A toy brand that sells online needs a mini camera quadcopter with prop guards for beginners and families. They fly it in living rooms and calm gardens, film themselves, and bump into walls, furniture and curtains. It travels by parcel. An aircraft that arrives cracked, or breaks in its first week, comes back, so it must stand handling and falls. A buyer should be able to put in a charged spare battery by hand, without tools.

The aircraft works with an existing hand-held remote with a screen: 2.4 GHz for control, Wi-Fi for the picture. It charges from an ordinary USB-C cable, whose standard receptacle has an 8.94 x 3.26 mm shell. The pilot tilts the camera from the remote. The aircraft must notice obstacles ahead, behind and on both sides.

The maker has machining, sheet-metal, plastics, printing and assembly shops, and regular suppliers of castings, springs, rubber, electronics, motors, fasteners and surface finishes.

| Need | Target or limit |
|---|---|
| Volume | 200,000 a year |
| Size, ready to fly | at most 215 x 185 x 75 mm |
| Mass with battery | at most 170 g |
| Hover time | 0.14 h (8.4 min), at 3.7 V and 28 W |
| Charging | at most 3 h from 5 V |
| Camera tilt | level to straight down within 2 s |
| Live picture | 720p, at least 20 frames a second |
| Radio reach, open ground | 80 m |
| Obstacle sensing, four sides | 0.5 m |
| Air temperature | 5 to 35 °C, dry |
| Fall on a hard floor | 1 m, any attitude, still flies |
| Hard thumb press on the power control | 30 N |

---

**What has to be lifted, and what hits the floor**

My tally of the pieces comes to about 152 g, so I size on 152 g and check at the 170 g limit. Four rotors at an estimated 60 g of full thrust lift 240 g: 1.6 times the tally and 1.4 times the limit. A 1 m fall brings 0.152 kg x 9.81 x 1 m = 1.49 J.

**Four rotors and a battery in one flat box**

| Choice | Taken | Alternative | Why it loses |
|---|---|---|---|
| Guarding | 71 mm ducts with cages on top and grilles below | open rotors in hoops, up to about 87 mm across within 215 x 185 | by disc area alone, saves about a fifth of the ideal hover power, but a thin hoop lacks the deep wall that here carries the motor pods and joins them to the body |
| Motor spacing | 106 mm across, 80 mm fore and aft | 80 mm both ways | a 33 mm body would cover an 11 mm strip of each rotor |
| Battery access | slides out at the tail | side door | the duct throats stand against the body's flanks |
| Tilt drive | servo inside the camera head | servo in a nose cheek | a cheek has under 6 mm of width; the servo is 8 mm thick |

The 106 mm spacing leaves 106 - 71 = 35 mm between throats for the fuselage. The 68.6 mm propellers run about 1.2 mm clear of the throat.

**Three mouldings around the ducts**

The duct frame is the base part. It holds the motors, the deck and the throats. The upper shell closes it at z = 25 mm, the belly cover at z = 18 mm. Both seams let the moulds open vertically. Six screws hold the shell and four hold the belly.

Each motor pod hangs on three struts. Two are 1.8 x 2.3 mm. The third is a 4.8 mm wide channel for the three motor leads, with fingers that keep them in.

Each cage has six clips. Their barbs hook 0.7 mm under the frame's flange, so they also tie shell and frame together. Pegs keep the open ends of the rim from spreading.

**Rotors without gears**

| Axis | Needed, estimated | Available |
|---|---|---|
| Rotor, hover at 152 g | 2.8 mN·m | 2.7 rated |
| Rotor, full thrust | 4.4 mN·m | 4.4 peak |
| Camera tilt | under 0.8 mN·m | 5 rated, 15 peak |

The bought 1503 outrunner has 8,000 rpm per volt, so 9.55 / 8,000 = 1.19 mN·m per amp, or 4.8 mN·m at 4 A before friction. Full thrust therefore has little in hand. Hover at 152 g needs 38 g of thrust a rotor, so 4.4 x 38 / 60 = 2.8 mN·m, just above the rating, and the drag of the grilles adds to it. At the 170 g limit it would take 3.1 mN·m. So a stronger motor is needed, rated above 3.1 mN·m plus that drag, and its heat needs a test in long hover. Two 1.5 x 4 x 2 mm bearings carry each shaft.

Two lugs on the pod fit only the wide scallops of the motor's base, so the leads always face their channel. Three M1.6 screws hold the motor. Two more drive the propeller at 7.2 mm spacing: 4.4 / 7.2 = 0.6 N each.

**A camera that tilts about its own servo**

The tilt figure puts the whole 6 g head 13 mm off its axis: 0.006 x 9.81 x 13 = 0.77 mN·m. The servo's horn is held in a fork in the left cheek, so the head turns itself. Its 7 mm trunnions run in 7.2 mm seats split between frame and shell. The servo lead leaves through the hollow right trunnion and only twists; the camera ribbon hangs in a loop. At 60 degrees a second, 90 degrees take 1.5 s. Gear lash remains and may show in the picture; if it does, the head needs a light spring against it.

**Energy, charging and heat**

A 3.7 V, 1.3 Ah cell holds 4.8 Wh; 28 W for 0.14 h takes 3.9 Wh. If hover draws the 10 A for which I size the wiring, it lasts only 1.3 / 10 = 0.13 h, or 7.8 min. The cell must then hold more than 10 x 0.14 = 1.4 Ah, in a bigger and heavier pack, whose weight raises the current further, as do the finger guards and thicker struts. The cell's 15 C rating gives 19.5 A, against 19 A at most. The battery connector carries 15 A steadily and 30 A in peaks, so full thrust has to be brief. The flight controller must see to that, though the design limits only each motor's current so far: it has to cut the total back to 15 A, after a time that a heating test of the connector has to give; long climbs are slower for it.

The 70 x 30 x 13.3 mm pack contains its charger and a standard USB-C socket, 8.94 x 3.26 mm. It must come out to charge. At 0.7 A the bulk charge takes 1.3 / 0.7 = 1.9 h, plus the taper. A latch holds the pack at the tail, and the connector is keyed.

Belly windows cool the pack. Slots under the wing roots draw air over the motor bridges. The video board's heat sink stands in a window of the belly.

**Sensing and radio**

Four infrared emitters on the roof flash in turn, and one receiver under a scattering dome hears the echoes. The order of flashes gives the direction, so one receiver serves four sides.

The flight board rides on silicone grommets at an estimated 105 to 140 Hz, below the rotors' 230 to 340 Hz. The front camera makes its own JPEG frames, which spares the Wi-Fi module that work. The Wi-Fi aerial lies in the hollow plastic rim of the front left duct, away from metal.

The power button clicks after 0.85 mm, once the board has settled on two ribs. A bridge stops the button at 1.2 mm.

**Pieces for 200,000 aircraft a year**

| Pieces | Material | Process and what it asks |
|---|---|---|
| Upper shell, duct frame, belly cover | ABS | injection moulded; 0.9 to 1 mm walls, draft |
| Cages | PC | moulded; a window over each barb avoids slides |
| Propellers, two hands | PP | moulded |
| Feet | TPE | moulded; the bead strips from the cavity |
| Head halves, bezel, lens ring | ABS | moulded; ring chromed |
| Window | acrylic | moulded in a polished tool |
| Turret cap and base | ABS | moulded; four slides in the cap |
| Turret dome, emitter hoods | PC | moulded in infrared-passing grades |
| Power button, button bridge | ABS | moulded |
| Button spring | stainless steel 304 | coiled |
| Battery tray, lid, latch | ABS | moulded, then welded ultrasonically |
| Four circuit boards | FR4 | etched, placed, reflowed |

Motors, servo, cameras, cell, Wi-Fi module, heat sink, aerials, grommets, connectors and screws are bought.

**Order of assembly and service**

1. Motors, their screws and feet go into the frame.
2. The video board goes under the deck and the flight board above it; motor leads are plugged in.
3. The finished camera head drops into its seats, its ribbon is latched from below, and the belly closes.
4. Turret and button go into the shell. The turret's lead, about 100 mm long, is plugged in while the shell lies alongside.
5. The shell is screwed on from below; four of its six screws go in through holes in the belly.
6. Propellers, cages and battery follow.

Propellers can be changed after unclipping a cage. Its clips must bend 0.7 mm over only 27.6 - 24.2 = 3.4 mm. If the rim doesn't give, arms about 1 mm thick strain by 1.5 x 1 x 0.7 / 3.4² = 9%, and polycarbonate stands about 4% once and 2% often. So the arms must be lengthened, to about 7 mm.

**Check against the brief**

| Target | Verdict |
|---|---|
| 200,000 a year | the process suits it: every made plastic piece is moulded; mould cavities and assembly time are still to be worked out |
| 215 x 185 x 75 mm | met: 191.4 x 165.4 x 67.1 mm, which leaves 75 - 67.1 = 7.9 mm for taller feet |
| 170 g | to be weighed again; the tally of 152 g leaves 170 - 152 = 18 g for finger guards in the cages, thicker struts, taller feet, stronger motors and any bigger cell |
| 0.14 h at 3.7 V, 28 W | to be tested; 7.8 min if hover draws 10 A |
| Charge within 3 h | to be tested; 1.9 h plus taper, longer with a bigger cell |
| Tilt within 2 s | 1.5 s at 3.7 V, but 1.5 x 3.7 / 3.0 = 1.85 s on a nearly empty cell; to be tested there, with a faster servo if it takes over 2 s |
| 720p, 20 frames a second | to be tested; planned for 25 |
| Reach 80 m | to be tested with the existing remote, whose radio protocol the buyer has to give |
| Obstacles at 0.5 m | to be tested |
| 5 to 35 °C | to be tested, bridges and Wi-Fi module first |
| 1 m fall, any attitude | missed on one foot |
| 30 N on the power button | to be tested; switch and board each carry the load for the last 1.2 - 0.85 = 0.35 mm before the bridge, so their strength there has to be worked out first |
| Spare battery by hand | no tools needed: a thumb bends the latch and the pack slides out; the connector's pull is to be tested |
| Parcel, bumps | not shown; the box's padding and the rim's strength have to be worked out, and curtains tried against the cages |

For the fall, a strut of about 4 mm² at 40 MPa, sloping 16.5 degrees, carries at most 4 x 40 x sin 16.5° = 45 N upward; three carry at most 135 N, and less if they buckle. I don't count the thin spokes of the grille, which buckle first. Stopping 1.49 J within 5 mm takes 298 N. The struts can set or crack. At the 170 g limit the same stop takes 0.17 x 9.81 / 0.005 = 334 N, so each must grow to at least 334 / (3 x 40 x sin 16.5°) = 9.8 mm², more if it buckles; that adds mass and takes some of the airflow. Thicker struts flex less, so taller, softer feet must give the 5 mm that today's 1 mm soles cannot, and drop tests must prove both. These forces hold for an even push. A foot that pushes back like a spring ends at twice as much, 2 x 334 = 668 N, and would take struts of 2 x 9.8 = 19.6 mm². So the shape of the feet has to be worked out first, and the struts sized on the force that it passes on. An upside-down fall lands on the turret dome and pushes it inward against its glue. There 298 N on about 20 mm² would be 15 MPa, so the dome must go in from above, onto a ledge in the cap, which also needs testing.

From below, open throats would let fingers into the blades, so three rings and six spokes, moulded with the frame, close each of them. The gaps are about 6 mm, against an estimated 8 mm for a child's fingertip. A child under three can have thinner fingers, so the box has to warn that the aircraft isn't for them. A press test must show that a finger neither spreads the rings nor pushes them up into the blades. The grilles add about 3 g and cost thrust, so lift, motor heat and hover time have to be measured with them on.

From above, the aircraft isn't safe for fingers yet. The cages keep furniture off the blades, but their openings are up to about 20 mm wide and the inboard part of each duct is uncovered. They must cover the whole duct with gaps as small as the grille's. Thin rings and spokes alone won't do it, because the cage's rim stops at the body. Three polycarbonate spokes of 1 x 1 mm, free over 21.5 mm, have a stiffness of 3 x 3 x 2,300 x (1 / 12) / 21.5³ = 0.17 N/mm, so 8 x 0.17 = 1.4 N bends them the 8 mm down to the blades. What has to be worked out is how the guard's inboard edge rests on the upper shell, whose lip is narrow beside the body, and how deep the ribs must be to stay off the blades when a hand takes hold there. That guard adds mass and costs thrust too, so the same measurements have to be made again with it on.

The model that follows doesn't have the cages' finger guards, the thicker struts, the taller feet, the stronger motors, the longer clips and the dome's ledge yet. I hold back its release for them, for the press test of the grilles, for the motors' heat test and for the time after which the current is cut; the bigger cell waits for the hover test.

design.py (build123d, millimetres) builds the pieces and their assembly, and ends with product, the parts list, where each made piece names the folder of its shop programs. Its other words: bodies: what moves as one, the first standing still; joins: how the copies of a body hold; joints: a tree, each at 0 in the pose drawn; after: joints that move first; holds_by: the pair that keeps a setting, or hand, or load; stops: copies that meet at the end of a range; followers: pushed along until they touch; springs: their two ends; cables: drawn only; order: each copy with the way it comes from, and how far; show: about six seconds of the product at work; comes_out: pulls right out; limbs: a latch, tab or flap that bends as part of its piece; yearly: how many are made in a year; spec: the ratings, loads, sizes and flows of such a product; drives: what moves each axis; tools: tool points with their payload; balances: it walks, flies, swims or balances. Part 1 of 3:

FILE: design.py
"""Ducted mini camera quadcopter. The nose points to -y, its left side is +x, the feet stand on z = 0.

The hand-held radio controller has a housing and a supply of its own, and is left out.
"""

import math
from functools import cache
from itertools import accumulate

from build123d import *


WALL = 0.9
SKIN = 1.0  # wall of fuselage, head and turret
DRAFT = 1.0
RIB_DRAFT = 0.6
PLAY = 0.2
SIDES = (1, -1)

# Ducts
MOTOR_X, MOTOR_Y = 53, 40
CORNERS = [(1, -1), (-1, -1), (-1, 1), (1, 1)]  # front left, front right, rear right, rear left
SEAM_Z = 25  # between upper shell and duct frame
FLOOR_Z = 18  # between duct frame and belly cover
FLANGE_Z, FLANGE_LAND, FLANGE_LEAN = 23.3, 0.7, 45
LIP_Z = 28.5
THROAT_R = 35.5
DUCT_R = 41.4
WAIST_R = 45.7  # from a motor to the centre of the blend between two ducts
MOUTH = [(THROAT_R - 0.1, SEAM_Z - 4), (THROAT_R, 27, 3.6), (58, 35)]  # r, z, radius: the bell mouth, which runs on up the wing root

# Fuselage, from tail to nose: ridge (y, z), crease (x, y, z), and the flank (y, z) where it passes FLANK_X
FLANK_X = 17
STATIONS = [
    ((61.5, 21), (12, 59, 21), (52, 17)),
    ((61, 29.5), (11.4, 58.4, 29), (51.4, 20)),
    ((57.5, 35), (11, 55.6, 34.2), (49.5, 22)),
    ((48, 38.9), (11.6, 47.6, 37.3), (44, 23.3)),
    ((36, 41.8), (12.1, 36, 40), (35, 23.8)),
    ((18, 45.3), (12.4, 18, 43.4), (18, 24)),
    ((0, 48), (12.6, 0, 46.3), (0, 24.3)),
    ((-18, 49.7), (12.9, -18, 48.6), (-18, 27)),
    ((-32, 50.4), (13.3, -32, 49.7), (-32, 39)),
    ((-44, 50.4), (13.4, -44, 49.9), (-44, 42.6)),
    ((-53, 49.6), (13.4, -53, 49.2), (-52, 42.6)),
    ((-59, 48.2), (13.4, -59, 47.9), (-57, 42.2)),
    ((-63.6, 46.1), (13.4, -63.5, 46), (-60, 41)),
    ((-66.4, 42.8), (13.4, -66.3, 42.8), (-61.6, 39)),
    ((-67.4, 38.5), (13.4, -67.3, 38.5), (-62.2, 36)),
    ((-67.7, 32), (13.4, -67.6, 32), (-62.5, 30)),
    ((-68, 21), (13.4, -67.9, 21), (-62.8, 20)),
]
CHEEK_X, CHEEK_LEAN = 16.7, 2.5  # the flat of the cheeks at the seam, and its lean
WING = [(13, 31.2, 34), (29, 29.4, 25), (46, 28.3, 18)]  # x, top and half width of the saddle between two ducts
BLEND = [  # y, then (x, z) on the flank, at the corner and on the wing root, of the hollow between them
    (-40, (15.9, 29.5), (16, 27), (16.8, 25.8)),
    (-32, (16, 33), (16.5, 28.2), (17.8, 26.2)),
    (-24, (15.5, 36.3), (16.6, 29.2), (20, 26.9)),
    (-16, (14.4, 39.3), (16.2, 30.2), (24.3, 27.4)),
    (-8, (13.7, 41), (15.8, 31.1), (29, 28.4)),
    (0, (13.5, 41), (15.6, 31.2), (31, 29)),
    (8, (13.4, 40.2), (15.5, 31.1), (29, 28.4)),
    (16, (13.5, 38.4), (15.6, 30.2), (24.3, 27.4)),
    (24, (13.8, 36), (15.6, 29.3), (20, 26.9)),
    (32, (14.1, 33.5), (15.7, 28.4), (17.8, 26.2)),
    (40, (14.2, 30.5), (15, 27.4), (16.8, 25.8)),
]
CHIN_Y, CHIN_Z = -61.6, 27  # the seam steps up ahead of the ducts
SLOT_X = 10.8  # half the gap between the cheeks
BROW = [(-43.9, 52), (-46.8, 47)]  # y, z of the sloping wall over the camera
PAD_W, PAD_H = 8, 0.9  # arched pad over each pivot

# Duct frame and belly
HULL_X = 16.35  # at FLOOR_Z
BELLY_Z = 9
TAIL_Y = 60.3
KEEL = [(-67.7, CHIN_Z), (-67.4, 23.8, 6), (-60, 16.8, 15), (-49, 10.6, 20), (-14, BELLY_Z, 100), (TAIL_Y, BELLY_Z)]  # y, z, radius
BILGE_R = 1.6
BULKHEAD_Y = -43.5  # behind the camera
POD_R, POD_TOP, POD_KNEE, POD_FOOT_R = 9.1, 15.9, 7.5, 6.4
FOOT_T, FOOT_PLUG, FOOT_BEAD = 1, 3, 0.3
STRUT_W, STRUT_H, STRUT_FLARE = 1.8, 2.3, 1.1
STRUT_Z = (10.3, 18.1)  # underside at the pod and at the throat
WIRE_ANGLE = 120  # from outboard, toward the middle of the body
WIRE_WAY, WIRE_WINDOWS, WIRE_WINDOW_L = 3, (14, 23.5), 6

# Cages: angles from outboard toward nose or tail, places from the motor's axis in the same sense
CAGE_R, RIM_R = 42.7, 40.1
RIM_TOP, SKIRT_Z = 30.3, 27.6
CROWN = [(0, 39.4), (24.5, 39.4, 38), (36.8, 34.8, 11), (41.4, 29.6)]  # r, z, radius
RIB_W, RIB_T, RING_R = 1.4, 1.8, 19.4
FORK, APEX = (6.2, 2.5), (-3.5, -1.6)
SPOKE_ANGLES = (58, -25)
CHORD_ANGLES = (121, -99)
CHORD_KNEE = (-3.2, -19.2)
CAGE_END = 122.5
CLIP_ANGLES = (35, -46, 113.5)
CLIP_W, BARB_W, BARB = 6.6, 5, 0.7
CATCH_Z = SEAM_Z - FLANGE_LAND - 0.1  # the barbs hook under the frame's flange, and so tie cage, shell and frame together
PEG_R, PEG_D, PEG_Z = 39.5, 1.3, 26.2  # under the chord's foot, into the lip: it keeps the rim's open end from spreading
WAIST_BAR = 2.8

# Finger grille between the struts, about each motor's axis
GUARD_W = 1
GRILLE_RINGS = (15.5, 22.3, 29.1)
GRILLE_SPOKES = (40, 80, 160, 200, 280, 320)  # from the strut that carries the wires

# Camera head, about its pivot
PIVOT_Y, PIVOT_Z = -56, 33
TILT = 90
HEAD_X, HEAD_TOP, HEAD_BOTTOM = 10.4, 10.9, -10.5
HEAD_FRONT, HEAD_BACK = -9.2, 13.2
BEZEL_R, BEZEL_H, BEZEL_FLOOR = 9.2, 3.1, 1.1
WINDOW_T, WINDOW_H, WINDOW_R = 1, 1.9, 34
RING_OUT, RING_IN = 7.5, 6.5

# Turret, about the middle of its plinth
TURRET_Y, TURRET_Z = -27.7, 50.6
TURRET_W, TURRET_L, TURRET_CORNER, TURRET_H = 25, 30.4, 4.6, 12.1
TURRET_CROWN_R = 52
COLLAR_R, COLLAR_Z, DOME_R = 5.3, 13.1, 3.4
HOOD_D, HOOD_Z, HOOD_TIP = 5.2, 5.4, 17.6
DOME_FOOT = 2.6  # under the ball's centre

# Power button
BUTTON_Y, BUTTON_D = 2, 8.2
BUTTON_TOP, BUTTON_TILT = 47.7, 7
BUTTON_STOP_Z, BUTTON_WALL = 45.3, 1.2
BUTTON_PLAY, SWITCH_TRAVEL, BUTTON_STROKE = 0.35, 0.25, 1.2  # to the switch, in it, and down to the bridge
BRIDGE_X, BRIDGE_Z, BRIDGE_T = 8.4, 40.2, 1.4
SPRING_D, SPRING_WIRE, SPRING_COILS, SPRING_FITTED, SPRING_FREE = 5, 0.4, 4, 4.5, 7.5

# Tapping screws 1.7 and their bosses
TAP_D, PILOT_D, CLEAR_D, BOSS_D, HEAD_ROOM = 1.7, 1.35, 1.9, 3.6, 3.7
TAP_L, TURRET_TAP_L = 5, 8
WAIST_SCREWS = [(s * 66, 0, 22) for s in SIDES]  # x, y, and z under the head
NOSE_SCREWS = [(s * 8.8, -37.6, 36) for s in SIDES]
TAIL_SCREWS = [(s * 8, 46, 26) for s in SIDES]
SHELL_SCREWS = WAIST_SCREWS + NOSE_SCREWS + TAIL_SCREWS
BAY_SCREWS = [(s * 12.9, -40.3, FLOOR_Z - SKIN) for s in SIDES]
EAR_SCREWS = [(s * 19.3, 57.8, FLOOR_Z - SKIN) for s in SIDES]
BRIDGE_SCREWS = [(s * BRIDGE_X, BUTTON_Y, BRIDGE_Z) for s in SIDES]
HEAD_SCREWS = [(s * 6.4, s * 7.3) for s in SIDES]  # x, z
TURRET_SCREWS = [(s * 6.4, s * 6.4) for s in SIDES]
TURRET_PEGS = [(x, -y) for x, y in TURRET_SCREWS]

# Outrunner 1503, heights from its mounting face
MOTOR_Z = 13.6
MOTOR_PLACES = [Location((sx * MOTOR_X, sy * MOTOR_Y, 0), -sy * (90 + sx * (WIRE_ANGLE - 90))) for sx, sy in CORNERS]
BELL_D, BELL_Z, BELL_TOP, CAN_T = 19, 2.7, 10.4, 0.7
BASE_D, BASE_T, TUBE_D = 14, 2.2, 5.2
STATOR_D, STACK, STACK_Z, TEETH, POLES, AIR_GAP = 15, 3, 4, 9, 12, 0.2
SHAFT_D, SHAFT_TOP = 1.5, 16.4
BEARING_D, BEARING_W, BEARING_Z = 4, 2, (0.8, 6)  # 681X
MOTOR_SCREW_D = 1.6
MOTOR_SCREWS = [(3.3, a) for a in (60, 180, 300)]  # radius, angle
SCALLOP_D, SCALLOP_ANGLES, LEAD_NOTCH_D = 6, (120, 240), 4  # between the base's arms; two lugs of the pod fit the wide ones only
MOTOR_PLATE = 1.2
RECESS_R = 5.35

# Propellers, from their seat on the bell
PROP_R, BLADES = 34.3, 3
HUB_R, HUB_H, HUB_FLOOR, PROP_SCREW_R = 6.4, 5.3, 2.4, 3.6
BLADE = [(5, 5.6, 30, 2.6, 1.5), (10, 9, 28, 2.7, 1.2), (17, 11.6, 21, 2.1, 1), (25, 10.6, 16.5, 1.2, 0.9), (31, 8, 14, 0.7, 0.85), (34.6, 4.4, 13, 0.5, 0.8)]  # radius, chord, pitch angle, height, thickness
BLADE_EDGE = 0.5
SPINS = (-1, 1, -1, 1)  # anticlockwise from above is 1
PROP_ANGLES = (20, 75, 40, 100)

# Tilt drive and cameras
TRUNNION_D, TRUNNION_BORE, TRUNNION_X = 7, 5.2, 12.2
SEAT_D, SEAT_W = 7.2, 10
SERVO_X, SERVO_Y, SERVO_W = (-5, 9), (-4, 12), 8
SERVO_COLLAR_D, SPLINE_D = 5, 3
HORN_X, HORN_W, HORN_L = (13, 14.6), 3, 10
FORK_TOP, CRUSH = 29.5, 0.03  # ribs that grip the servo's horn and case stand CRUSH into them
LENS_D, CAMERA_W = 7, 8
RIBBON_W = 6.6  # 21 ways at 0.3
FLOW_Y, FLOW_W, FLOW_LENS_D, FLOW_BODY = -31.6, 5, 4.4, 2.6

# Battery pack, from the middle of its front lower edge
PACK_Y, PACK_Z = -4.2, 10
PACK_W, PACK_L, PACK_H, PACK_SPLIT, PACK_GRIP = 30, 70, 13.3, 6.5, 5.3
PACK_WALL, PACK_BEVEL, PACK_LEAD_IN, PACK_PEG_L = 1.1, 1.4, 1, 1.1
PACK_TAB, PACK_LIP, PACK_LIP_W, PACK_LIP_T = 2.4, 3.8, 14, 1.4  # the latch's tab and the finger's lip under it stand so far beyond the case
DIRECTOR_W, DIRECTOR_H = 0.5, 0.3  # energy director of the ultrasonic welds
CELL_W, CELL_L, CELL_T, CELL_Y, CELL_BOARD = 27, 52, 10, 14.4, 2  # it has 1.1 of room to swell
POWER_X, POWER_W, POWER_H, POWER_PITCH = 6, 7.6, 4.4, 3  # two-pin battery connector
POWER_KEY, POWER_PINS = 1, (2, 1.5)  # one ear of each flange is longer, and plus is the thicker pin
POWER_FLANGE_Y, POWER_GAP = PACK_Y - 4, 0.4
USB_X, USB_Y, USB_W, USB_H = -7, 3.65, 8.94, 3.26  # USB-C receptacle
PACK_PEGS = [(12.8, 2), *((s * 15.3, PACK_L - PACK_GRIP / 2) for s in SIDES)]
LATCH_W, LATCH_T, LATCH_ROOT, LATCH_GAP, LATCH_FOOT = 9, 2.4, 48, 2.1, 10.5  # its arm stands LATCH_GAP over the lid, which stops it
LATCH_BARB, LATCH_BEND = 0.9, math.degrees(math.asin(LATCH_GAP / (PACK_L - LATCH_ROOT)))
LATCH_LEAN = 15  # of the barb's catch face, so that its top clears the lintel as the arm swings
LATCH_PEGS, LATCH_PEG_D = [(0, LATCH_ROOT - y) for y in (4.2, 8.6)], 1.6
LINTEL_Y, LINTEL_Z = 59.8, PACK_Z + PACK_H + LATCH_GAP + LATCH_T + PLAY  # of the tail, behind which the barb stands

# Boards
FLIGHT_W, FLIGHT_Y, FLIGHT_Z, FLIGHT_T = 28, (-33.1, 30), 28, 1.0
FLIGHT_SCREWS = [(sx * 10.4, sy * 24.4) for sx, sy in CORNERS]
DAMPER_D, DAMPER_T, DAMPER_FREE, DAMPER_WALL = 6.4, 2.5, 2.7, 0.4  # each of a grommet's two hollow bulbs; the board rides on them at 105 to 140 Hz, under the rotors' 230 to 340
SPIGOT_D, SPIGOT_SEAT_D, FLIGHT_HOLE = 3.4, 5.4, 4.8
REST_X, REST_L, REST_GAP = 13, 6, 0.25  # two ribs under the flight board's edges take the button's push; in flight it rides clear of them
BAROMETER, FOAM_W, FOAM_L, FOAM_T = (0, 9.8), 5, 5.4, 3
BOARD_HOLE, BOARD_CORNER = 2, 1.2
SUPPLY_HOLES, SUPPLY_HOLE_D = [(3.7 + s * 1.8, -21.4) for s in SIDES], 1.5
AERIAL_HOLE, LEAD_HOLE_D = (5.5, 28), 0.9
AERIAL_D, AERIAL_RISE, AERIAL_RUN, AERIAL_TURN = 0.7, 9, 22, 12  # a quarter wave at 2.4 GHz
WIFI_D, WIFI_R, WIFI_Z, WIFI_ANGLE, WIFI_SPAN = 0.8, 38.1, 25.1, -78, 46  # a quarter wave in the hollow rim of the front left duct, 25 from any metal
MOTOR_SOCKETS, MOTOR_PIN_PITCH = [(sx * 9.4, sy * 6.2, sx * 90) for sx, sy in CORNERS], 2  # x, y, angle
SERVO_SOCKET, TURRET_SOCKET, LINK_SOCKET = [(x, FLIGHT_Y[0] + 2.7, 180) for x in (-7.4, -0.4, 7.1)]
SWITCH_PLACE = (0, BUTTON_Y, 90)
THIN_T = 0.8  # the three small boards
VIDEO_W, VIDEO_EDGES, VIDEO_Y, VIDEO_Z = 28, (-8.3, 10), -27.3, 15.7
VIDEO_TONGUE = (12.6, -14.4)  # width and end of the part between the nose screws
VIDEO_SCREWS = [(s * 11.7, y) for s in SIDES for y in (-6, 7.7)]
VIDEO_SOCKET, RIBBON_SOCKET = (0, -11.4, 180), (0, -10.6, -90)
MODULE_Y, MODULE_W, MODULE_H, MODULE_JACK = 1.7, 15.4, 2.4, (-4.5, 6.1)  # ESP32-S3-MINI-1U, with its MHF III jack
SINK_Y, SINK_W, SINK_L, SINK_H, SINK_FINS = 4.6, 18, 10, 6, 7
LIGHTS = [(s * 7.5, FLOW_Y - VIDEO_Y) for s in SIDES]
SENSOR_W, SENSOR_L, SENSOR_Z, SENSOR_SOCKET = 19, 23, 1.8, (0, 8.3, 0)
LED_R, LED_LEG_R, LED_PITCH = 6, 4.4, 2.54
EMITTER_LEGS = [[(x * LED_LEG_R - y * s * LED_PITCH / 2, y * LED_LEG_R + x * s * LED_PITCH / 2) for s in SIDES] for x, y in ((1, 0), (0, 1), (-1, 0), (0, -1))]
RECEIVER_LEGS, RECEIVER_HOLE_D = [(k * LED_PITCH / 2, 0) for k in (-1, 0, 1)], 0.7
CHARGE_W, CHARGE_Y, CHARGE_Z = 13.2, (1.2, 12.6), 4.1
CHARGE_HOLES = [(x, 11.1) for x in (4.4, 2.2, 0)]  # plus, minus, thermistor
CHARGE_LIGHT, CHARGE_GRIP = (-3.2, 10.8), (7.8, 11)  # the light, and y of the ribs that hold the board's two edges
SH_H, SH_MATED = 4.25, 6.3  # JST SH, top entry

# Tactile switch under the power button
TACT_SWITCH_W = 6  # body, both ways
TACT_SWITCH_H = 4.3  # height of the button's top over the board
TACT_SWITCH_HB = 3.5  # height of the body over the board
TACT_SWITCH_BUTTON = 3.5  # button diameter
TACT_SWITCH_RIM = 4.3  # height of the button's round part; below H if a square head for a cap stands on it
TACT_SWITCH_SQ = 0.0  # side of the square head, 0 if none
TACT_SWITCH_PX = 8  # terminals apart along x, middle of hole or pad
TACT_SWITCH_PY = 4.5  # terminals apart along y
TACT_SWITCH_LEG = 0.7  # terminal width
TACT_SWITCH_PIN = 0  # terminal length below the board's top, 0 for surface mount
TACT_SWITCH_SPAN = 9  # width over the terminals
BUTTON_FOOT = FLIGHT_Z + FLIGHT_T + TACT_SWITCH_H + BUTTON_PLAY

# Openings in deck and belly
DECK_WINDOWS = [(-7.4, 7.4, -26, -11), (-12.5, 12.5, -16.8, -11), (-5.6, 5.6, -41.6, -29), (-11.5, 11.5, -4, 21), (-11.5, 11.5, 28, 42)]  # x0, x1, y0, y1
BELLY_WINDOWS = [(-12, 12, -2, 42), (-4.5, 4.5, 44, 56)]  # under the battery, which they cool
VENTS, VENT_PITCH, VENT_W, VENT_X = 12, 3, 1.9, (18.6, 41)  # under each wing root: the rotors' wash draws air in under the brow, over the bridges and out here


def slope(degrees):
    return math.tan(math.radians(degrees))


def polar(r, degrees):
    return r * math.cos(math.radians(degrees)), r * math.sin(math.radians(degrees))


def outline(points, plane=Plane.XY):
    """A face through points (u, v); a third number rounds that corner."""
    with BuildSketch(plane) as sketch:
        with BuildLine():
            Polyline(*[p[:2] for p in points], close=True)
        make_face()
        for u, v, radius in (p for p in points if len(p) == 3):
            fillet(sketch.vertices().sort_by_distance((u, v, 0))[0], radius)
    return sketch.sketch


def inset(points, wall):
    """A run of corners moved to its left by wall, with the radii that keep the wall even."""
    ways = [Vector(b[0] - a[0], b[1] - a[1]).normalized() for a, b in zip(points, points[1:])]
    moved = []
    for p, a, b in zip(points, [ways[0], *ways], [*ways, ways[-1]]):
        shift = Vector(-a.Y - b.Y, a.X + b.X) * (wall / (1 + a.dot(b)))
        moved.append((p[0] + shift.X, p[1] + shift.Y, *(r - wall * math.copysign(1, a.cross(b).Z) for r in p[2:])))
    return moved


def turned(points, degrees=360):
    """A profile (r, z) revolved about z, evenly to both sides of +x."""
    with BuildPart() as body:
        revolve(outline(points, Plane.XZ).rotate(Axis.Z, -degrees / 2 if degrees < 360 else 0), Axis.Z, degrees)
    return body.part


def prism(points, plane, half):
    """An outline drawn out to both sides of its plane."""
    with BuildPart() as body:
        extrude(outline(points, plane), half, both=True)
    return body.part


def drafted(face, z0, z1, draft):
    """A face of the XY plane, drawn from z0 to z1 and narrowing on the way."""
    body = Solid.extrude_taper(face, face.normal_at() * abs(z1 - z0), draft) if draft else Solid.extrude(face, (0, 0, z1 - z0))
    return (body if body.center().Z * (z1 - z0) > 0 else body.mirror(Plane.XY)).moved(Location((0, 0, z0)))


def block(x0, x1, y0, y1, z0, z1, draft=0.0, radius=0.0):
    """A block that has these sizes at z0 and narrows toward z1."""
    corner = (radius,) if radius else ()
    return drafted(outline([(x, y, *corner) for x, y in ((x0, y0), (x1, y0), (x1, y1), (x0, y1))]).face(), z0, z1, draft)


def post(x, y, d, z0, z1, draft=0.0):
    """A round post that is d across at z0 and narrows toward z1."""
    return turned([(0, z0), (d / 2, z0), (d / 2 - abs(z1 - z0) * slope(draft), z1), (0, z1)]).moved(Location((x, y, 0)))


def pilot(x, y, z0, z1, d=PILOT_D):
    """The cored hole for a tapping screw that enters at z0, with its lead-in."""
    way = math.copysign(1, z1 - z0)
    profile = [(0, z0), (d / 2 + 0.3, z0), (d / 2, z0 + 0.3 * way), (d / 2 - abs(z1 - z0) * slope(RIB_DRAFT), z1), (0, z1)]
    return turned(profile).moved(Location((x, y, 0)))


def at_motors(shape):
    """Four copies, one on each motor's axis, with +x along the strut that carries the wires."""
    return [shape.moved(place) for place in MOTOR_PLACES]


def both_sides(shape):
    return [shape, shape.mirror(Plane.YZ)]


def twin_duct(r, z0, z1, draft=0.0):
    """The figure of eight round the two left ducts, r from their axes at z0."""
    notch = math.sqrt(WAIST_R**2 - MOTOR_Y**2)
    u, v = notch * r / WAIST_R, MOTOR_Y * (1 - r / WAIST_R)
    with BuildSketch() as plan:
        with BuildLine():
            for s in SIDES:
                ThreePointArc((MOTOR_X - u, s * v), (MOTOR_X, s * (MOTOR_Y + r)), (MOTOR_X + u, s * v))
                ThreePointArc((MOTOR_X + s * u, v), (MOTOR_X + s * (notch - WAIST_R + r), 0), (MOTOR_X + s * u, -v))
        make_face()
    return drafted(plan.sketch.face(), z0, z1, draft)


def side_view(x, points):
    """A section along the fuselage at x: a spline through one point (y, z) for each station, closed underneath."""
    steps = list(accumulate((math.dist(a[0], b[0]) for a, b in zip(STATIONS, STATIONS[1:])), initial=0))
    top = [Vector(x, y, z) for y, z in points]
    under = [top[-1], Vector(x, top[-1].Y, 5), Vector(x, top[0].Y, 5), top[0]]
    return Face(Wire([Edge.make_spline(top, parameters=steps), *(Edge.make_line(a, b) for a, b in zip(under, under[1:]))]))


@cache
def fuselage(wall=0.0):
    """The upper body: a crowned roof, flanks that turn into the bevel of the nose, and flat cheeks. With wall, the room inside."""
    ridge = inset([s[0] for s in STATIONS], wall)
    crease = inset([s[1][1:] for s in STATIONS], wall)
    shoulder = [[a + (b - a) * (FLANK_X / s[1][0]) ** 2 for a, b in zip(r, c)] for s, r, c in zip(STATIONS, ridge, crease)]

    def flank(x):
        points = []
        for _, (cx, *upper), lower in STATIONS:
            along = (x + wall * math.hypot(1, (FLANK_X - cx) / math.dist(upper, lower)) - cx) / (FLANK_X - cx)
            points.append([a + (b - a) * along for a, b in zip(upper, lower)])
        return points

    near, far = 9 - wall, FLANK_X + 0.1 - 1.2 * wall
    with BuildPart() as body:
        loft([side_view(-FLANK_X, shoulder), side_view(0, ridge), side_view(FLANK_X, shoulder)])
        loft([side_view(x, flank(abs(x))) for x in (-far, -near, near, far)], ruled=True, mode=Mode.INTERSECT)
        low, high = (CHEEK_X - wall - (z - SEAM_Z) * slope(CHEEK_LEAN) for z in (SEAM_Z - wall, 55))
        add(prism([(-low, SEAM_Z - wall), (low, SEAM_Z - wall), (high, 55), (-high, 55)], Plane.XZ, 80), mode=Mode.INTERSECT)
    return body.part


def wing_root(wall=0.0):
    """The saddle between the two left ducts, before the bell mouths are cut from it."""
    arches = []
    for x, top, half in WING:
        with BuildSketch(Plane.YZ.offset(x)) as arch:
            with BuildLine():
                eaves = SEAM_Z + 2 - wall
                ThreePointArc((-half, eaves), (0, top - 1.1 * wall), (half, eaves))
                Polyline((half, eaves), (half, SEAM_Z - wall), (-half, SEAM_Z - wall), (-half, eaves))
            make_face()
        arches.append(arch.sketch)
    with BuildPart() as body:
        loft(arches)
    return body.part


def blend(wall=0.0):
    """The hollow that leads the left flank into its wing root."""
    sections = []
    for y, *curve in BLEND:
        start, corner, end = inset(curve, -wall)
        foot = SEAM_Z + 0.3 - 1.5 * wall
        with BuildSketch(Plane.XZ.offset(-y)) as section:
            with BuildLine():
                Bezier(start, corner, end)
                Polyline(end, (end[0] - 0.2, foot), (12 - wall, foot), start)
            make_face()
        sections.append(section.sketch)
    with BuildPart() as body:
        loft(sections)
    return body.part


def duct_lips(wall=0.0):
    """The top of the left ducts with their wing root. With wall, the room underneath."""
    mouth = inset(MOUTH, -wall)
    with BuildPart() as body:
        add(twin_duct(DUCT_R - wall, SEAM_Z - wall, LIP_Z - wall, DRAFT))
        add(wing_root(wall))
        bell = turned([(0, mouth[0][1]), *mouth, (0, mouth[-1][1])])
        for s in SIDES:
            add(bell.moved(Location((MOTOR_X, s * MOTOR_Y, 0), 90 * s)), mode=Mode.SUBTRACT)
    return body.part


def nose_slot(wall=0.0):
    """The gap between the cheeks; it widens upward."""
    low, high = (SLOT_X + wall + (z - SEAM_Z) * slope(RIB_DRAFT) for z in (20, 52))
    back = inset([*BROW, (BROW[1][0] - 0.5, 20)], wall)
    with BuildPart() as body:
        add(prism([(back[0][0] + 0.6, 53), *back[1:], (-75, 20), (-75, 53)], Plane.YZ, 20))
        add(prism([(-low, 19), (low, 19), (high, 54), (-high, 54)], Plane.XZ, 80), mode=Mode.INTERSECT)
    return body.part


def octagon(less, z0, z1, draft=0.0):
    """The turret's plan, less all round."""
    x, y, c = TURRET_W / 2 - less, TURRET_L / 2 - less, TURRET_CORNER - 0.6 * less
    return drafted(outline([(x, c - y), (x, y - c), (x - c, y), (c - x, y), (-x, y - c), (-x, c - y), (c - x, -y), (x - c, -y)]).face(), z0, z1, draft)


def pivot_pad():
    """The raised arch on the left cheek, bevelled all round."""
    sections = []
    for out, grow in ((-0.3, 0.8), (PAD_H, -0.5)):
        r = PAD_W / 2 + grow
        with BuildSketch(Plane((CHEEK_X + out, PIVOT_Y, SEAM_Z), (0, 1, 0), (1, 0, slope(CHEEK_LEAN)))) as arch:
            with BuildLine():
                ThreePointArc((-r, PIVOT_Z - SEAM_Z), (0, PIVOT_Z - SEAM_Z + r), (r, PIVOT_Z - SEAM_Z))
                Polyline((r, PIVOT_Z - SEAM_Z), (r + 0.2, -1), (-r - 0.2, -1), (-r, PIVOT_Z - SEAM_Z))
            make_face()
        sections.append(arch.sketch)
    with BuildPart() as body:
        loft(sections, ruled=True)
        split(bisect_by=Plane.XY.offset(SEAM_Z))
    return body.part


@cache
def shell_skin():
    with BuildPart() as body:
        add(fuselage())
        add(block(-20, 20, -75, CHIN_Y, SEAM_Z - 1, CHIN_Z), mode=Mode.SUBTRACT)
        add(both_sides(duct_lips()))
        add(both_sides(blend()))
        add(both_sides(pivot_pad()))
        add(octagon(0.1, TURRET_Z - 3, TURRET_Z, 2).moved(Location((0, TURRET_Y, 0))))
        add(nose_slot(), mode=Mode.SUBTRACT)
    return body.part


@cache
def hull(wall=0.0):
    """The lower body, which duct frame and belly cover share, with its two chins. With wall, the room inside."""
    top = CHIN_Z + wall
    side = [(HULL_X + (z - FLOOR_Z) * slope(DRAFT) - wall, z) for z in (BELLY_Z - 0.5, top)]
    keel = inset(KEEL, wall)
    with BuildPart() as body:
        add(prism([(keel[0][0], top), *keel[1:-1], (TAIL_Y + wall, keel[-1][1]), (TAIL_Y + wall + 0.3, top)], Plane.YZ, 20))
        x, z = side[0][0], BELLY_Z + wall
        bilge = [side[1], (x + 0.02, z + BILGE_R, 3 - wall), (x - BILGE_R, z - 0.3)]
        add(prism([*bilge, *[(-p[0], *p[1:]) for p in bilge[::-1]]], Plane.XZ, 80), mode=Mode.INTERSECT)
        (cx, cy, _), (fy, _) = STATIONS[-1][1:]
        bevel = [(cx - 1.8 - 1.25 * wall, cy - 2.5), (FLANK_X + 1.8 - 1.25 * wall, fy + 2.5), (25, cy - 5)]
        corner = outline(bevel, Plane.XY.offset(top + 1)).face()
        corner = Solid.extrude(corner, (-0.5, 0.3, -24))
        add(both_sides(corner), mode=Mode.SUBTRACT)
        low, high = (SLOT_X + wall + (CHIN_Z - z) * slope(RIB_DRAFT) for z in (5, 30))
        gap = [(-low, -75), (low, -75), (low, BULKHEAD_Y + wall + 0.25), (-low, BULKHEAD_Y + wall + 0.25)]
        add(drafted(outline(gap).face(), 5, 30, RIB_DRAFT), mode=Mode.SUBTRACT)
    return body.part


def strut_z(r):
    """Height of the struts' underside."""
    return STRUT_Z[0] + (STRUT_Z[1] - STRUT_Z[0]) * (r - POD_R) / (THROAT_R - POD_R)


def strut(width, r0, r1, low, high):
    return prism([(r0, strut_z(r0) + low), (r1, strut_z(r1) + low), (r1, strut_z(r1) + high), (r0, strut_z(r0) + high)], Plane.XZ, width / 2)


def flared_strut(width):
    """A strut that widens and deepens into the pod and the throat."""
    r0, r1, half, run = POD_R - 1.4, THROAT_R + 0.45, width / 2, 2 * STRUT_FLARE
    edge = [(r0, half + 1.4 * STRUT_FLARE), (POD_R + run - 0.6, half, 3), (r1 - run, half, 3), (r1, half + STRUT_FLARE)]
    top = [(r, strut_z(r) + STRUT_H + y - half, *radius) for r, y, *radius in edge]
    with BuildPart() as body:
        add(prism([(r1, strut_z(r1)), *top[::-1], (r0, strut_z(r0))], Plane.XZ, width))
        add(prism([*edge, *[(r, -y, *radius) for r, y, *radius in edge[::-1]]], Plane.XY, SEAM_Z), mode=Mode.INTERSECT)
        add(post(0, 0, 2 * POD_R - 1.2, 0, SEAM_Z), mode=Mode.SUBTRACT)
    return body.part


def guard_rings(rings, height):
    """Rings that keep fingers off the blades, each given by r and its z at mid height."""
    half, rise = GUARD_W / 2, height / 2
    return [turned([(r - half, z - rise), (r + half, z - rise), (r + half - 0.02, z + rise), (r - half + 0.02, z + rise)]) for r, z in rings]


def cage_peg():
    """Where the chord of the rear left dome passes PEG_R."""
    start = Vector(APEX)
    along = (Vector(polar(CAGE_R + 3, CHORD_ANGLES[0])) - start).normalized()
    spot = start + along * (math.sqrt(start.dot(along) ** 2 + PEG_R**2 - start.length**2) - start.dot(along))
    return MOTOR_X + spot.X, MOTOR_Y + spot.Y


def cage_pegs():
    x, y = cage_peg()
    return [(sx * x, sy * y) for sx, sy in CORNERS]


def cage_ribs():
    """The open dome over the rear left duct, about its motor's axis: a ring, a forked spoke and a broken chord."""
    far = CAGE_R + 3
    runs = [[FORK, APEX], *([FORK, polar(far, a)] for a in SPOKE_ANGLES), [APEX, polar(far, CHORD_ANGLES[0])], [APEX, CHORD_KNEE, polar(far, CHORD_ANGLES[1])]]
    with BuildSketch() as web:
        Circle(RING_R + RIB_W / 2)
        Circle(RING_R - RIB_W / 2, mode=Mode.SUBTRACT)
        with BuildSketch(mode=Mode.INTERSECT):
            Polygon(*runs[3], polar(60, 60), (60, 0), polar(60, -60), *runs[4][:0:-1], align=None)
        for a, b in (pair for run in runs for pair in zip(run, run[1:])):
            with Locations(Location(((a[0] + b[0]) / 2, (a[1] + b[1]) / 2, 0), math.degrees(math.atan2(b[1] - a[1], b[0] - a[0])))):
                Rectangle(math.dist(a, b) + 0.6, RIB_W)
    with BuildSketch() as openings:
        Circle(far - 1.5)
        add(web.sketch, mode=Mode.SUBTRACT)
    under = inset(CROWN, -RIB_T)
    with BuildPart() as ribs:
        add(turned([*CROWN, (CROWN[-1][0], LIP_Z + 0.4), (under[-1][0], LIP_Z + 0.4), *under[-2:0:-1], (0, under[0][1])]))
        for face in openings.sketch.faces():
            sharp = [v for v in face.vertices() if min(math.dist((v.X, v.Y), p) for p in (APEX, CHORD_KNEE)) > 1.2 and math.hypot(v.X, v.Y) < RIM_R]
            add(drafted(face.fillet_2d(1.2, sharp), CROWN[0][1] + 0.5, LIP_Z - 0.5, 0.8), mode=Mode.SUBTRACT)
    return ribs.part


def along_x(d, x0, x1):
    return post(0, 0, d, x0, x1).rotate(Axis.Y, 90)


def along_y(shape):
    """What was drawn along z, turned so that +z lies along +y and +y along -z."""
    return shape.rotate(Axis.X, -90)


def at_pivot(shape):
    return shape.moved(Location((0, PIVOT_Y, PIVOT_Z)))


def screw_well(x, y, z0, seat):
    """The counterbore from z0 up to a screw's seat, and the clear hole above it."""
    mouth = HEAD_ROOM / 2 + (seat - z0) * slope(RIB_DRAFT)
    return turned([(0, z0), (mouth, z0), (HEAD_ROOM / 2, seat), (CLEAR_D / 2, seat), (CLEAR_D / 2, seat + SKIN + 0.1), (0, seat + SKIN + 0.1)]).moved(Location((x, y, 0)))


def well_tube(x, y, z0, seat):
    return post(x, y, HEAD_ROOM + 2 * WALL + 2 * (seat + SKIN - z0) * slope(RIB_DRAFT), z0, seat + SKIN, RIB_DRAFT)


def latch_way(z0, z1):
    """The slot in deck and tail along which the battery's latch slides."""
    half = LATCH_W / 2 + 2 * PLAY
    return block(-half, half, PACK_Y + LATCH_ROOT - 6, 70, z0, z1, RIB_DRAFT)


def power_notch(y0, y1, z, way):
    """The U that a connector's housing lies in: its axis is at z, and it is open toward way."""
    return block(POWER_X - POWER_W / 2 - 0.1, POWER_X + POWER_W / 2 + 0.1, y0, y1, z - way * (POWER_H / 2 + 0.1), z + way * 3, -DRAFT)


def plug_cradle(root):
    """One half of the box that holds the battery plug by its flange; it stands on the wall at root."""
    axis = PACK_Z + PACK_SPLIT
    way = math.copysign(1, root - axis)
    x, y, rim = POWER_W / 2 + 1.2, 1.15, axis + way * PLAY
    with BuildPart() as cradle:
        add(block(POWER_X - x - POWER_KEY - WALL, POWER_X + x + WALL, POWER_FLANGE_Y - y - WALL, POWER_FLANGE_Y + y + WALL, rim, root, -RIB_DRAFT))
        add(block(POWER_X - x - POWER_KEY, POWER_X + x, POWER_FLANGE_Y - y, POWER_FLANGE_Y + y, axis, root + way, RIB_DRAFT), mode=Mode.SUBTRACT)
        add(power_notch(POWER_FLANGE_Y - 3, POWER_FLANGE_Y + 3, axis, -way), mode=Mode.SUBTRACT)
    return cradle.part


@cache
def make_upper_shell():
    turret = Location((0, TURRET_Y, 0))
    with BuildPart() as room:
        add(fuselage(SKIN))
        add(nose_slot(SKIN), mode=Mode.SUBTRACT)
        add(prism([(-44, 52), (-46.5, 45.4), (-59, 44.4, 5), (-64, 39, 4), (-64.4, 20), (-70, 20), (-70, 52)], Plane.YZ, 20), mode=Mode.SUBTRACT)  # the cheeks' narrow rims stay solid
        add(block(-SLOT_X - 1.8, SLOT_X + 1.8, BROW[1][0] - 0.8, BULKHEAD_Y, SEAM_Z - 1, BROW[1][1], RIB_DRAFT))  # open under the brow
        add(both_sides(duct_lips(SKIN)))
        add(both_sides(blend(SKIN)))
        add(octagon(1.3, TURRET_Z - 4.5, TURRET_Z - SKIN, 2).moved(turret))
        add([post(x, y, BOSS_D, z + SKIN, 52, -RIB_DRAFT) for x, y, z in NOSE_SCREWS + TAIL_SCREWS], mode=Mode.SUBTRACT)
        add([post(x, y, BOSS_D, z + BRIDGE_T, 52, -RIB_DRAFT) for x, y, z in BRIDGE_SCREWS], mode=Mode.SUBTRACT)
        add(block(-LATCH_W / 2 - 1.5, LATCH_W / 2 + 1.5, LINTEL_Y, 64, SEAM_Z - 2, 34, -RIB_DRAFT), mode=Mode.SUBTRACT)  # the latch's lintel
        add(post(0, BUTTON_Y, BUTTON_D + 2.4, BUTTON_STOP_Z, 52, -DRAFT), mode=Mode.SUBTRACT)
        add(block(-0.5, 0.5, BUTTON_Y + 4.7, BUTTON_Y + 5.9, BUTTON_STOP_Z - 1.6, 49, -RIB_DRAFT), mode=Mode.SUBTRACT)  # keys the button
    with BuildPart() as shell:
        add(shell_skin())
        add(room.part, mode=Mode.SUBTRACT)
        add([post(x, y, BOSS_D, z + SKIN, LIP_Z - 0.5, -RIB_DRAFT) for x, y, z in WAIST_SCREWS])
        add([pilot(x, y, z + SKIN, z + TAP_L + 0.6) for x, y, z in SHELL_SCREWS], mode=Mode.SUBTRACT)
        add([pilot(x, y, z + BRIDGE_T, z + TAP_L + 0.6) for x, y, z in BRIDGE_SCREWS], mode=Mode.SUBTRACT)
        add(latch_way(SEAM_Z - 1, LINTEL_Z), mode=Mode.SUBTRACT)
        seat = block(SLOT_X - 0.8, SLOT_X + 1.8, PIVOT_Y - SEAT_W / 2 - 0.15, PIVOT_Y + SEAT_W / 2 + 0.15, SEAM_Z - 1, PIVOT_Z, RIB_DRAFT)
        add(both_sides(seat) + both_sides(at_pivot(along_x(SEAT_D, SLOT_X - 0.5, SLOT_X + 1.5))), mode=Mode.SUBTRACT)
        add(post(0, BUTTON_Y, BUTTON_D + 2 * PLAY, BUTTON_STOP_Z - 0.01, 52, -RIB_DRAFT), mode=Mode.SUBTRACT)
        holes = [post(x, y, CLEAR_D, TURRET_Z - SKIN - 0.1, 52) for x, y in TURRET_SCREWS + TURRET_PEGS]
        holes.append(block(-3.6, 3.6, SENSOR_SOCKET[1] - 2.4, SENSOR_SOCKET[1] + 3, TURRET_Z - SKIN - 0.1, 52, radius=0.8))  # for the turret's plug
        holes.append(block(-4.2, 4.2, -12, -3.5, TURRET_Z - SKIN - 0.1, 52, radius=1.5))  # lightens the roof under the turret
        add([hole.moved(turret) for hole in holes], mode=Mode.SUBTRACT)
        add([post(x, y, PEG_D + 0.15, LIP_Z - SKIN - 0.5, LIP_Z + 0.1, -DRAFT) for x, y in cage_pegs()], mode=Mode.SUBTRACT)
    return shell.part


def wire_fingers(low, high, more=0.0):
    """A finger over each window of the channel, from alternate sides: the wires are pushed in past them."""
    reach = WALL + WIRE_WAY - 1
    middles = [r + WIRE_WINDOW_L / 2 for r in WIRE_WINDOWS]
    return [strut(reach, r - 1 - more, r + 1 + more, low, high).moved(Location((0, s * (WIRE_WAY / 2 + WALL - reach / 2 - more), 0))) for r, s in zip(middles, SIDES)]


def pod():
    """A motor's cup on its three struts, with the finger grille between them; the strut along +x is a channel for the wires."""
    waist = strut_z(POD_R) + WALL / 2
    plate = MOTOR_Z - MOTOR_PLATE
    tube = RECESS_R + WALL
    profile = [
        (SHAFT_D, plate), (RECESS_R - 0.05, plate), (RECESS_R + 0.1, FOOT_T), (POD_FOOT_R, FOOT_T), (POD_R - 0.1, POD_KNEE, 5), (POD_R, waist), (POD_R - 0.08, POD_TOP),
        (POD_R - 1, POD_TOP), (POD_R - 1.1, POD_KNEE), (tube + 1.1, POD_KNEE - 1.8), (tube + 0.1, POD_KNEE - 1.8), (tube, MOTOR_Z), (SHAFT_D, MOTOR_Z),
    ]
    with BuildPart() as lugs:  # they centre and clock the motor's base
        r = SCALLOP_D / 2 - 0.04
        lug = turned([(0, MOTOR_Z - 0.2), (r, MOTOR_Z - 0.2), (r - 0.02, MOTOR_Z + 1.1), (r - 0.5, MOTOR_Z + 1.6), (0, MOTOR_Z + 1.6)])
        add([lug.moved(Location(polar(BASE_D / 2, angle))) for angle in SCALLOP_ANGLES])
        add(post(0, 0, 2 * tube - 0.1, plate, POD_TOP, DRAFT), mode=Mode.INTERSECT)
    with BuildPart() as unit:
        add(turned(profile))
        add(lugs.part)
        add([flared_strut(STRUT_W).rotate(Axis.Z, s * 360 / 3) for s in SIDES])
        add(flared_strut(WIRE_WAY + 2 * WALL))
        add([strut(GUARD_W, POD_R - 0.5, THROAT_R + 0.45, 0.2, 2).rotate(Axis.Z, angle) for angle in GRILLE_SPOKES])
        add(guard_rings([(r, strut_z(r) + 1.1) for r in GRILLE_RINGS], 1.4))
        add(strut(WIRE_WAY, POD_R - 1.6, THROAT_R + 1, WALL, 7), mode=Mode.SUBTRACT)
        add([strut(WIRE_WAY, r, r + WIRE_WINDOW_L, -1, 2) for r in WIRE_WINDOWS], mode=Mode.SUBTRACT)
        add(wire_fingers(STRUT_H - 0.2, STRUT_H + 0.6))
        add([post(*polar(r, a), MOTOR_SCREW_D + 0.2, plate - 0.1, MOTOR_Z + 0.1) for r, a in MOTOR_SCREWS], mode=Mode.SUBTRACT)
    return unit.part


def at_clips(shape):
    """Twelve copies of what is drawn outboard of a motor's axis, one at each clip of the cages."""
    return [shape.moved(Location((sx * MOTOR_X, sy * MOTOR_Y, 0), 90 - 90 * sx + sx * sy * angle)) for sx, sy in CORNERS for angle in CLIP_ANGLES]


def wing_vents(z0, z1, more=0.0):
    """The slots in the floor of the left wing root; each ends short of the throats."""
    slots = []
    for k in range(VENTS):
        y, half = (k - (VENTS - 1) / 2) * VENT_PITCH, VENT_W / 2 + more
        end = MOTOR_X - math.sqrt(max((THROAT_R + 3) ** 2 - (MOTOR_Y - abs(y)) ** 2, (MOTOR_X - VENT_X[1]) ** 2))
        slots.append(block(VENT_X[0] - more, end + more, y - half, y + half, z0, z1, radius=0.6))
    return slots


def on_wifi_rim(shape, turn=0.0):
    return shape.moved(Location((MOTOR_X, -MOTOR_Y, 0), WIFI_ANGLE + turn))

@cache
def make_duct_frame():
    deck = SEAM_Z - WALL
    tunnel = PACK_W / 2 + 0.3
    sleeve = THROAT_R + WALL + 0.05
    with BuildPart() as hollow:  # of the left ducts' flange and wing root
        add(twin_duct(DUCT_R - 1, SEAM_Z, FLANGE_Z + WALL, FLANGE_LEAN))
        add(block(0, HULL_X + 2, -70, 70, FLOOR_Z, SEAM_Z + 1), mode=Mode.SUBTRACT)
        add(block(HULL_X, 44, -29, 29, FLOOR_Z + WALL, SEAM_Z, -RIB_DRAFT))
        add(at_motors(post(0, 0, 2 * sleeve + 0.15, FLOOR_Z, SEAM_Z + 1, RIB_DRAFT)), mode=Mode.SUBTRACT)
    with BuildPart() as chins:
        add(hull(WALL))
        add(block(-20, 20, -75, BULKHEAD_Y, FLOOR_Z + WALL, CHIN_Z + 0.5, -RIB_DRAFT), mode=Mode.INTERSECT)
    with BuildPart() as frame:
        add(hull())
        add(prism([(-75, FLOOR_Z), (70, FLOOR_Z), (70, SEAM_Z), (CHIN_Y - 0.1, SEAM_Z), (CHIN_Y - 0.1, CHIN_Z + 1), (-75, CHIN_Z + 1)], Plane.YZ, 20), mode=Mode.INTERSECT)
        add(both_sides(twin_duct(DUCT_R, SEAM_Z, SEAM_Z - FLANGE_LAND)))
        add(both_sides(twin_duct(DUCT_R - 0.05, SEAM_Z - FLANGE_LAND, FLANGE_Z, FLANGE_LEAN)))
        add(both_sides(block(HULL_X - 0.5, 45, -49.5, 49.5, FLOOR_Z, SEAM_Z, -DRAFT)))
        add(at_motors(post(0, 0, 2 * sleeve - 0.2, FLOOR_Z, SEAM_Z - 1, -DRAFT)))
        add(both_sides(block(HULL_X - 0.5, EAR_SCREWS[0][0] + 1.9, EAR_SCREWS[0][1] - 1.9, TAIL_Y - 0.3, FLOOR_Z, SEAM_Z, -DRAFT, 1)))
        add(at_motors(post(0, 0, 2 * THROAT_R - 0.2, FLOOR_Z - 1, SEAM_Z + 1, -0.7)), mode=Mode.SUBTRACT)
        add(both_sides(hollow.part), mode=Mode.SUBTRACT)
        add(chins.part, mode=Mode.SUBTRACT)
        add(block(-tunnel, tunnel, BULKHEAD_Y + SKIN, 70, FLOOR_Z, deck, RIB_DRAFT), mode=Mode.SUBTRACT)
        add([block(*window, deck - 0.1, SEAM_Z + 0.1, radius=1.5) for window in DECK_WINDOWS], mode=Mode.SUBTRACT)
        add(latch_way(deck - 0.1, SEAM_Z + 0.1), mode=Mode.SUBTRACT)
        add([slot for left in wing_vents(FLOOR_Z - 0.1, FLOOR_Z + WALL + 0.1) for slot in both_sides(left)], mode=Mode.SUBTRACT)

        add(at_motors(pod()))
        notch = block(THROAT_R - 1, THROAT_R + 2, -WIRE_WAY / 2 - 0.1, WIRE_WAY / 2 + 0.1, strut_z(THROAT_R) + WALL + 0.05, SEAM_Z + 0.1, -DRAFT)
        add(at_motors(notch), mode=Mode.SUBTRACT)
        tongue = DUCT_R - SKIN - 0.15
        ledge = [(tongue - 1, FLANGE_Z + 0.3), (tongue - 0.3, FLANGE_Z + 0.3), (tongue + 0.1, SEAM_Z - 0.5), (tongue, SEAM_Z + 0.9), (tongue - 0.3, SEAM_Z + 1.2), (tongue - 1, SEAM_Z + 1.2)]
        add(at_clips(turned(ledge, 10)))  # tongues that centre the lips
        recess, land = DUCT_R - BARB - PLAY, SEAM_Z - FLANGE_LAND + 0.02
        add(at_clips(turned([(recess, FLANGE_Z - 0.1), (CAGE_R, FLANGE_Z - 0.1), (CAGE_R, land), (recess, land)], 8)), mode=Mode.SUBTRACT)  # a flat for each barb of the cages
        gap, bed = WIFI_D / 2 + 0.02, WIFI_Z - WIFI_D / 2
        saddle = [(-1.1, FLANGE_Z + 0.5), (1.1, FLANGE_Z + 0.5), (1.1, WIFI_Z + 0.6), (gap + 0.2, WIFI_Z + 0.6), (gap, WIFI_Z + 0.3), (gap, bed), (-gap, bed), (-gap, WIFI_Z + 0.3), (-gap - 0.2, WIFI_Z + 0.6), (-1.1, WIFI_Z + 0.6)]
        add([on_wifi_rim(turned([(WIFI_R + r, z) for r, z in saddle], 4), k * WIFI_SPAN * 0.4) for k in (-1, 0, 1)])  # for the Wi-Fi aerial

        for x, y, z in WAIST_SCREWS:
            add(post(x, y, BOSS_D + 2.1, z, FLANGE_Z + 0.5, -DRAFT))
            add([post(x, y, BOSS_D + 0.25, z + SKIN, SEAM_Z, -DRAFT), post(x, y, CLEAR_D, z - 0.1, SEAM_Z)], mode=Mode.SUBTRACT)
        add([well_tube(x, y, deck, z) for x, y, z in NOSE_SCREWS + TAIL_SCREWS])
        add([post(x, y, BOSS_D + 1.4, FLOOR_Z, deck + 0.2, -RIB_DRAFT) for x, y, _ in BAY_SCREWS])
        add([screw_well(x, y, FLOOR_Z, z) for x, y, z in NOSE_SCREWS + TAIL_SCREWS], mode=Mode.SUBTRACT)
        add([pilot(x, y, FLOOR_Z, z + TAP_L + 0.6) for x, y, z in BAY_SCREWS + EAR_SCREWS], mode=Mode.SUBTRACT)
        for x, y in FLIGHT_SCREWS:  # the screw bears on the spigot, which sets the dampers' squeeze
            top = FLIGHT_Z + FLIGHT_T + DAMPER_T
            add([post(x, y, SPIGOT_SEAT_D, FLIGHT_Z - DAMPER_T, SEAM_Z - 0.2, -DRAFT), post(x, y, SPIGOT_D - 0.1, top, FLIGHT_Z - DAMPER_T - 0.2, -RIB_DRAFT)])
            add(pilot(x, y, top, SEAM_Z + 0.2), mode=Mode.SUBTRACT)
        add(both_sides(block(REST_X - WALL / 2, REST_X + WALL / 2, BUTTON_Y - REST_L / 2, BUTTON_Y + REST_L / 2, FLIGHT_Z - REST_GAP, SEAM_Z - 0.2, -RIB_DRAFT)))  # these back the power switch
        for x, y in VIDEO_SCREWS:
            add(post(x, VIDEO_Y + y, BOSS_D, VIDEO_Z + THIN_T, deck + 0.2, -RIB_DRAFT))
            add([pilot(x, VIDEO_Y + y, VIDEO_Z + THIN_T, VIDEO_Z + TAP_L + 0.6), post(x, VIDEO_Y + y, CLEAR_D, SEAM_Z + 0.1, VIDEO_Z + TAP_L + 1.4, DRAFT)], mode=Mode.SUBTRACT)
        roof = PACK_Z + PACK_H + PLAY
        guide = [(PACK_Y, deck + 0.1), (PACK_Y, roof), (TAIL_Y - 6, roof), (TAIL_Y - 1, deck + 0.1)]
        add(both_sides(prism(guide, Plane.YZ.offset(PACK_W / 2 - PACK_BEVEL - WALL), WALL / 2)))  # ramped guides over the battery
        add(plug_cradle(deck + 0.1))

        add(both_sides(block(SLOT_X + 0.05, SLOT_X + 1.2, PIVOT_Y - SEAT_W / 2 + 0.05, PIVOT_Y + SEAT_W / 2 - 0.05, FLOOR_Z + 0.5, PIVOT_Z - 0.1, 0.5)))
        add(at_pivot(along_x(SEAT_D, -TRUNNION_X - 1, TRUNNION_X + 1)), mode=Mode.SUBTRACT)
        for s in SIDES:  # the fork that grips the servo's horn along its arm, between two ribs with a lead-in
            y, grip = PIVOT_Y + s * (HORN_W / 2 + 0.8), HORN_W / 2 - CRUSH
            add(block(SLOT_X + 0.8, HORN_X[1] + 0.5, y - 0.62, y + 0.62, FLOOR_Z + 0.5, FORK_TOP, RIB_DRAFT))
            rib = [(grip, FLOOR_Z + 0.5), (grip + 0.7, FLOOR_Z + 0.5), (grip + 0.7, FORK_TOP - 0.1), (grip + 0.45, FORK_TOP - 0.1), (grip, FORK_TOP - 1)]
            add(prism([(PIVOT_Y + s * u, z) for u, z in rib], Plane.YZ.offset(sum(HORN_X) / 2), 0.5))
    return frame.part


def ribbon_notch():
    """The way of the camera's ribbon through the belly's bulkhead."""
    half = RIBBON_W / 2 + 1
    return block(-half, half, BULKHEAD_Y - 0.5, BULKHEAD_Y + 2, VIDEO_Z - 1.6, FLOOR_Z + 0.1, -3)


def mouth_ramp():
    """Leads the battery onto the belly's floor."""
    floor = BELLY_Z + WALL
    return prism([(TAIL_Y - 2, floor + 0.1), (TAIL_Y + 0.4, floor - 0.5), (TAIL_Y + 0.4, floor + 0.1)], Plane.YZ, PACK_W / 2 - PACK_BEVEL)


@cache
def make_belly_cover():
    floor = BELLY_Z + WALL
    with BuildPart() as room:
        add(hull(WALL))
        add([well_tube(x, y, BELLY_Z, z) for x, y, z in BAY_SCREWS], mode=Mode.SUBTRACT)
    with BuildPart() as belly:
        add(hull())
        add(room.part, mode=Mode.SUBTRACT)
        split(bisect_by=Plane.XY.offset(FLOOR_Z), keep=Keep.BOTTOM)
        add(plug_cradle(floor - 0.2))
        x, y, z = EAR_SCREWS[0]
        add(both_sides(prism([(HULL_X - 0.5, y - 2.1), (x + 2.1, y - 2.1, 2), (x + 2.1, y + 2.1, 2), (HULL_X - 0.5, y + 2.1)], Plane.XY.offset(z + SKIN / 2), SKIN / 2)))
        add(both_sides(block(HULL_X - 2.3, HULL_X - 1.15, -15, -12.5, floor - 0.1, FLOOR_Z + 1.2, RIB_DRAFT)))  # these centre it in the frame
        add(both_sides(block(HULL_X - 1.6, HULL_X - 0.6, -14.8, -12.7, floor + 0.9, FLOOR_Z - 0.1, RIB_DRAFT)))
        add([post(x, y, CLEAR_D, z - 0.1, FLOOR_Z + 0.1) for x, y, z in EAR_SCREWS], mode=Mode.SUBTRACT)
        add([screw_well(x, y, BELLY_Z, z) for x, y, z in BAY_SCREWS], mode=Mode.SUBTRACT)
        add([post(x, y, HEAD_ROOM, BELLY_Z - 0.1, floor + 2) for x, y, _ in NOSE_SCREWS + TAIL_SCREWS], mode=Mode.SUBTRACT)  # the driver's way to the shell's screws
        add(post(0, FLOW_Y, FLOW_LENS_D + 1, BELLY_Z, floor + 1.5), mode=Mode.SUBTRACT)
        add([post(x, VIDEO_Y + y, 2.2, BELLY_Z, floor + 1.5) for x, y in LIGHTS], mode=Mode.SUBTRACT)
        x, y, air = SINK_W / 2, VIDEO_Y + SINK_Y, 0.9
        add(block(-x - air, x + air, y - SINK_L / 2 - 0.3, y + SINK_L / 2 + 3 * air, BELLY_Z - 0.1, floor + 1.5, radius=0.6), mode=Mode.SUBTRACT)  # the heat sink's fins stand in the open air
        add([block(*window, BELLY_Z - 0.1, floor + 0.1, radius=3) for window in BELLY_WINDOWS], mode=Mode.SUBTRACT)
        add(ribbon_notch(), mode=Mode.SUBTRACT)
        add(mouth_ramp(), mode=Mode.SUBTRACT)
    return belly.part


@cache
def make_cage():
    """The left one; the right one is the same, turned round."""
    ribs = cage_ribs().moved(Location((MOTOR_X, MOTOR_Y, 0)))
    end_x, end_y = polar(50, CAGE_END)
    bar_x = MOTOR_X - MOTOR_Y * slope(-90 - CHORD_ANGLES[1]) - 1.2
    catch, grip = CATCH_Z, DUCT_R + 0.15
    with BuildPart() as clip:
        add(turned([(grip + 0.02, SKIRT_Z + 0.2), (grip + 0.06, catch), (grip + 0.1, catch - 1.3), (CAGE_R - 0.08, catch - 1.3, 0.4), (CAGE_R - 0.02, SKIRT_Z + 0.2)], 14))
        add(block(35, 50, -CLIP_W / 2, CLIP_W / 2, SKIRT_Z + 1, 20, 2), mode=Mode.INTERSECT)
    with BuildPart() as barb:
        add(turned([(grip + 0.5, catch), (DUCT_R - BARB, catch), (DUCT_R - BARB, catch - 0.4), (grip + 0.5, catch - 1.25)], 14))
        add(block(35, 50, -BARB_W / 2 + 0.2, BARB_W / 2 - 0.2, 20, SKIRT_Z), mode=Mode.INTERSECT)
    with BuildPart() as cage:
        add(twin_duct(CAGE_R, SKIRT_Z, RIM_TOP))
        fillet(cage.edges().group_by(Axis.Z)[-1], 1.3)
        add(twin_duct(grip, SKIRT_Z - 1, LIP_Z), mode=Mode.SUBTRACT)
        add([post(MOTOR_X, s * MOTOR_Y, 2 * RIM_R, SKIRT_Z, RIM_TOP + 1) for s in SIDES], mode=Mode.SUBTRACT)
        inboard = [(bar_x, 5), (MOTOR_X, MOTOR_Y), (MOTOR_X + end_x, MOTOR_Y + end_y), (0, MOTOR_Y + end_y)]
        add(prism([*inboard, *[(x, -y) for x, y in inboard[::-1]]], Plane.XY, 50), mode=Mode.SUBTRACT)
        add(block(bar_x, WAIST_SCREWS[0][0], -WAIST_BAR / 2, WAIST_BAR / 2, LIP_Z, RIM_TOP))
        add([ribs, ribs.mirror(Plane.XZ)])
        peg = turned([(0, PEG_Z), (PEG_D / 2 - 0.3, PEG_Z), (PEG_D / 2 - 0.02, PEG_Z + 0.9), (PEG_D / 2, RIM_TOP), (0, RIM_TOP)])
        add([peg.moved(Location((x, y, 0))) for x, y in cage_pegs() if x > 0])
        add([c for c in at_clips(clip.part) if c.center().X > 0])
        add([c for c in at_clips(clip_window()) if c.center().X > 0], mode=Mode.SUBTRACT)
        add([c for c in at_clips(barb.part) if c.center().X > 0])
    return cage.part
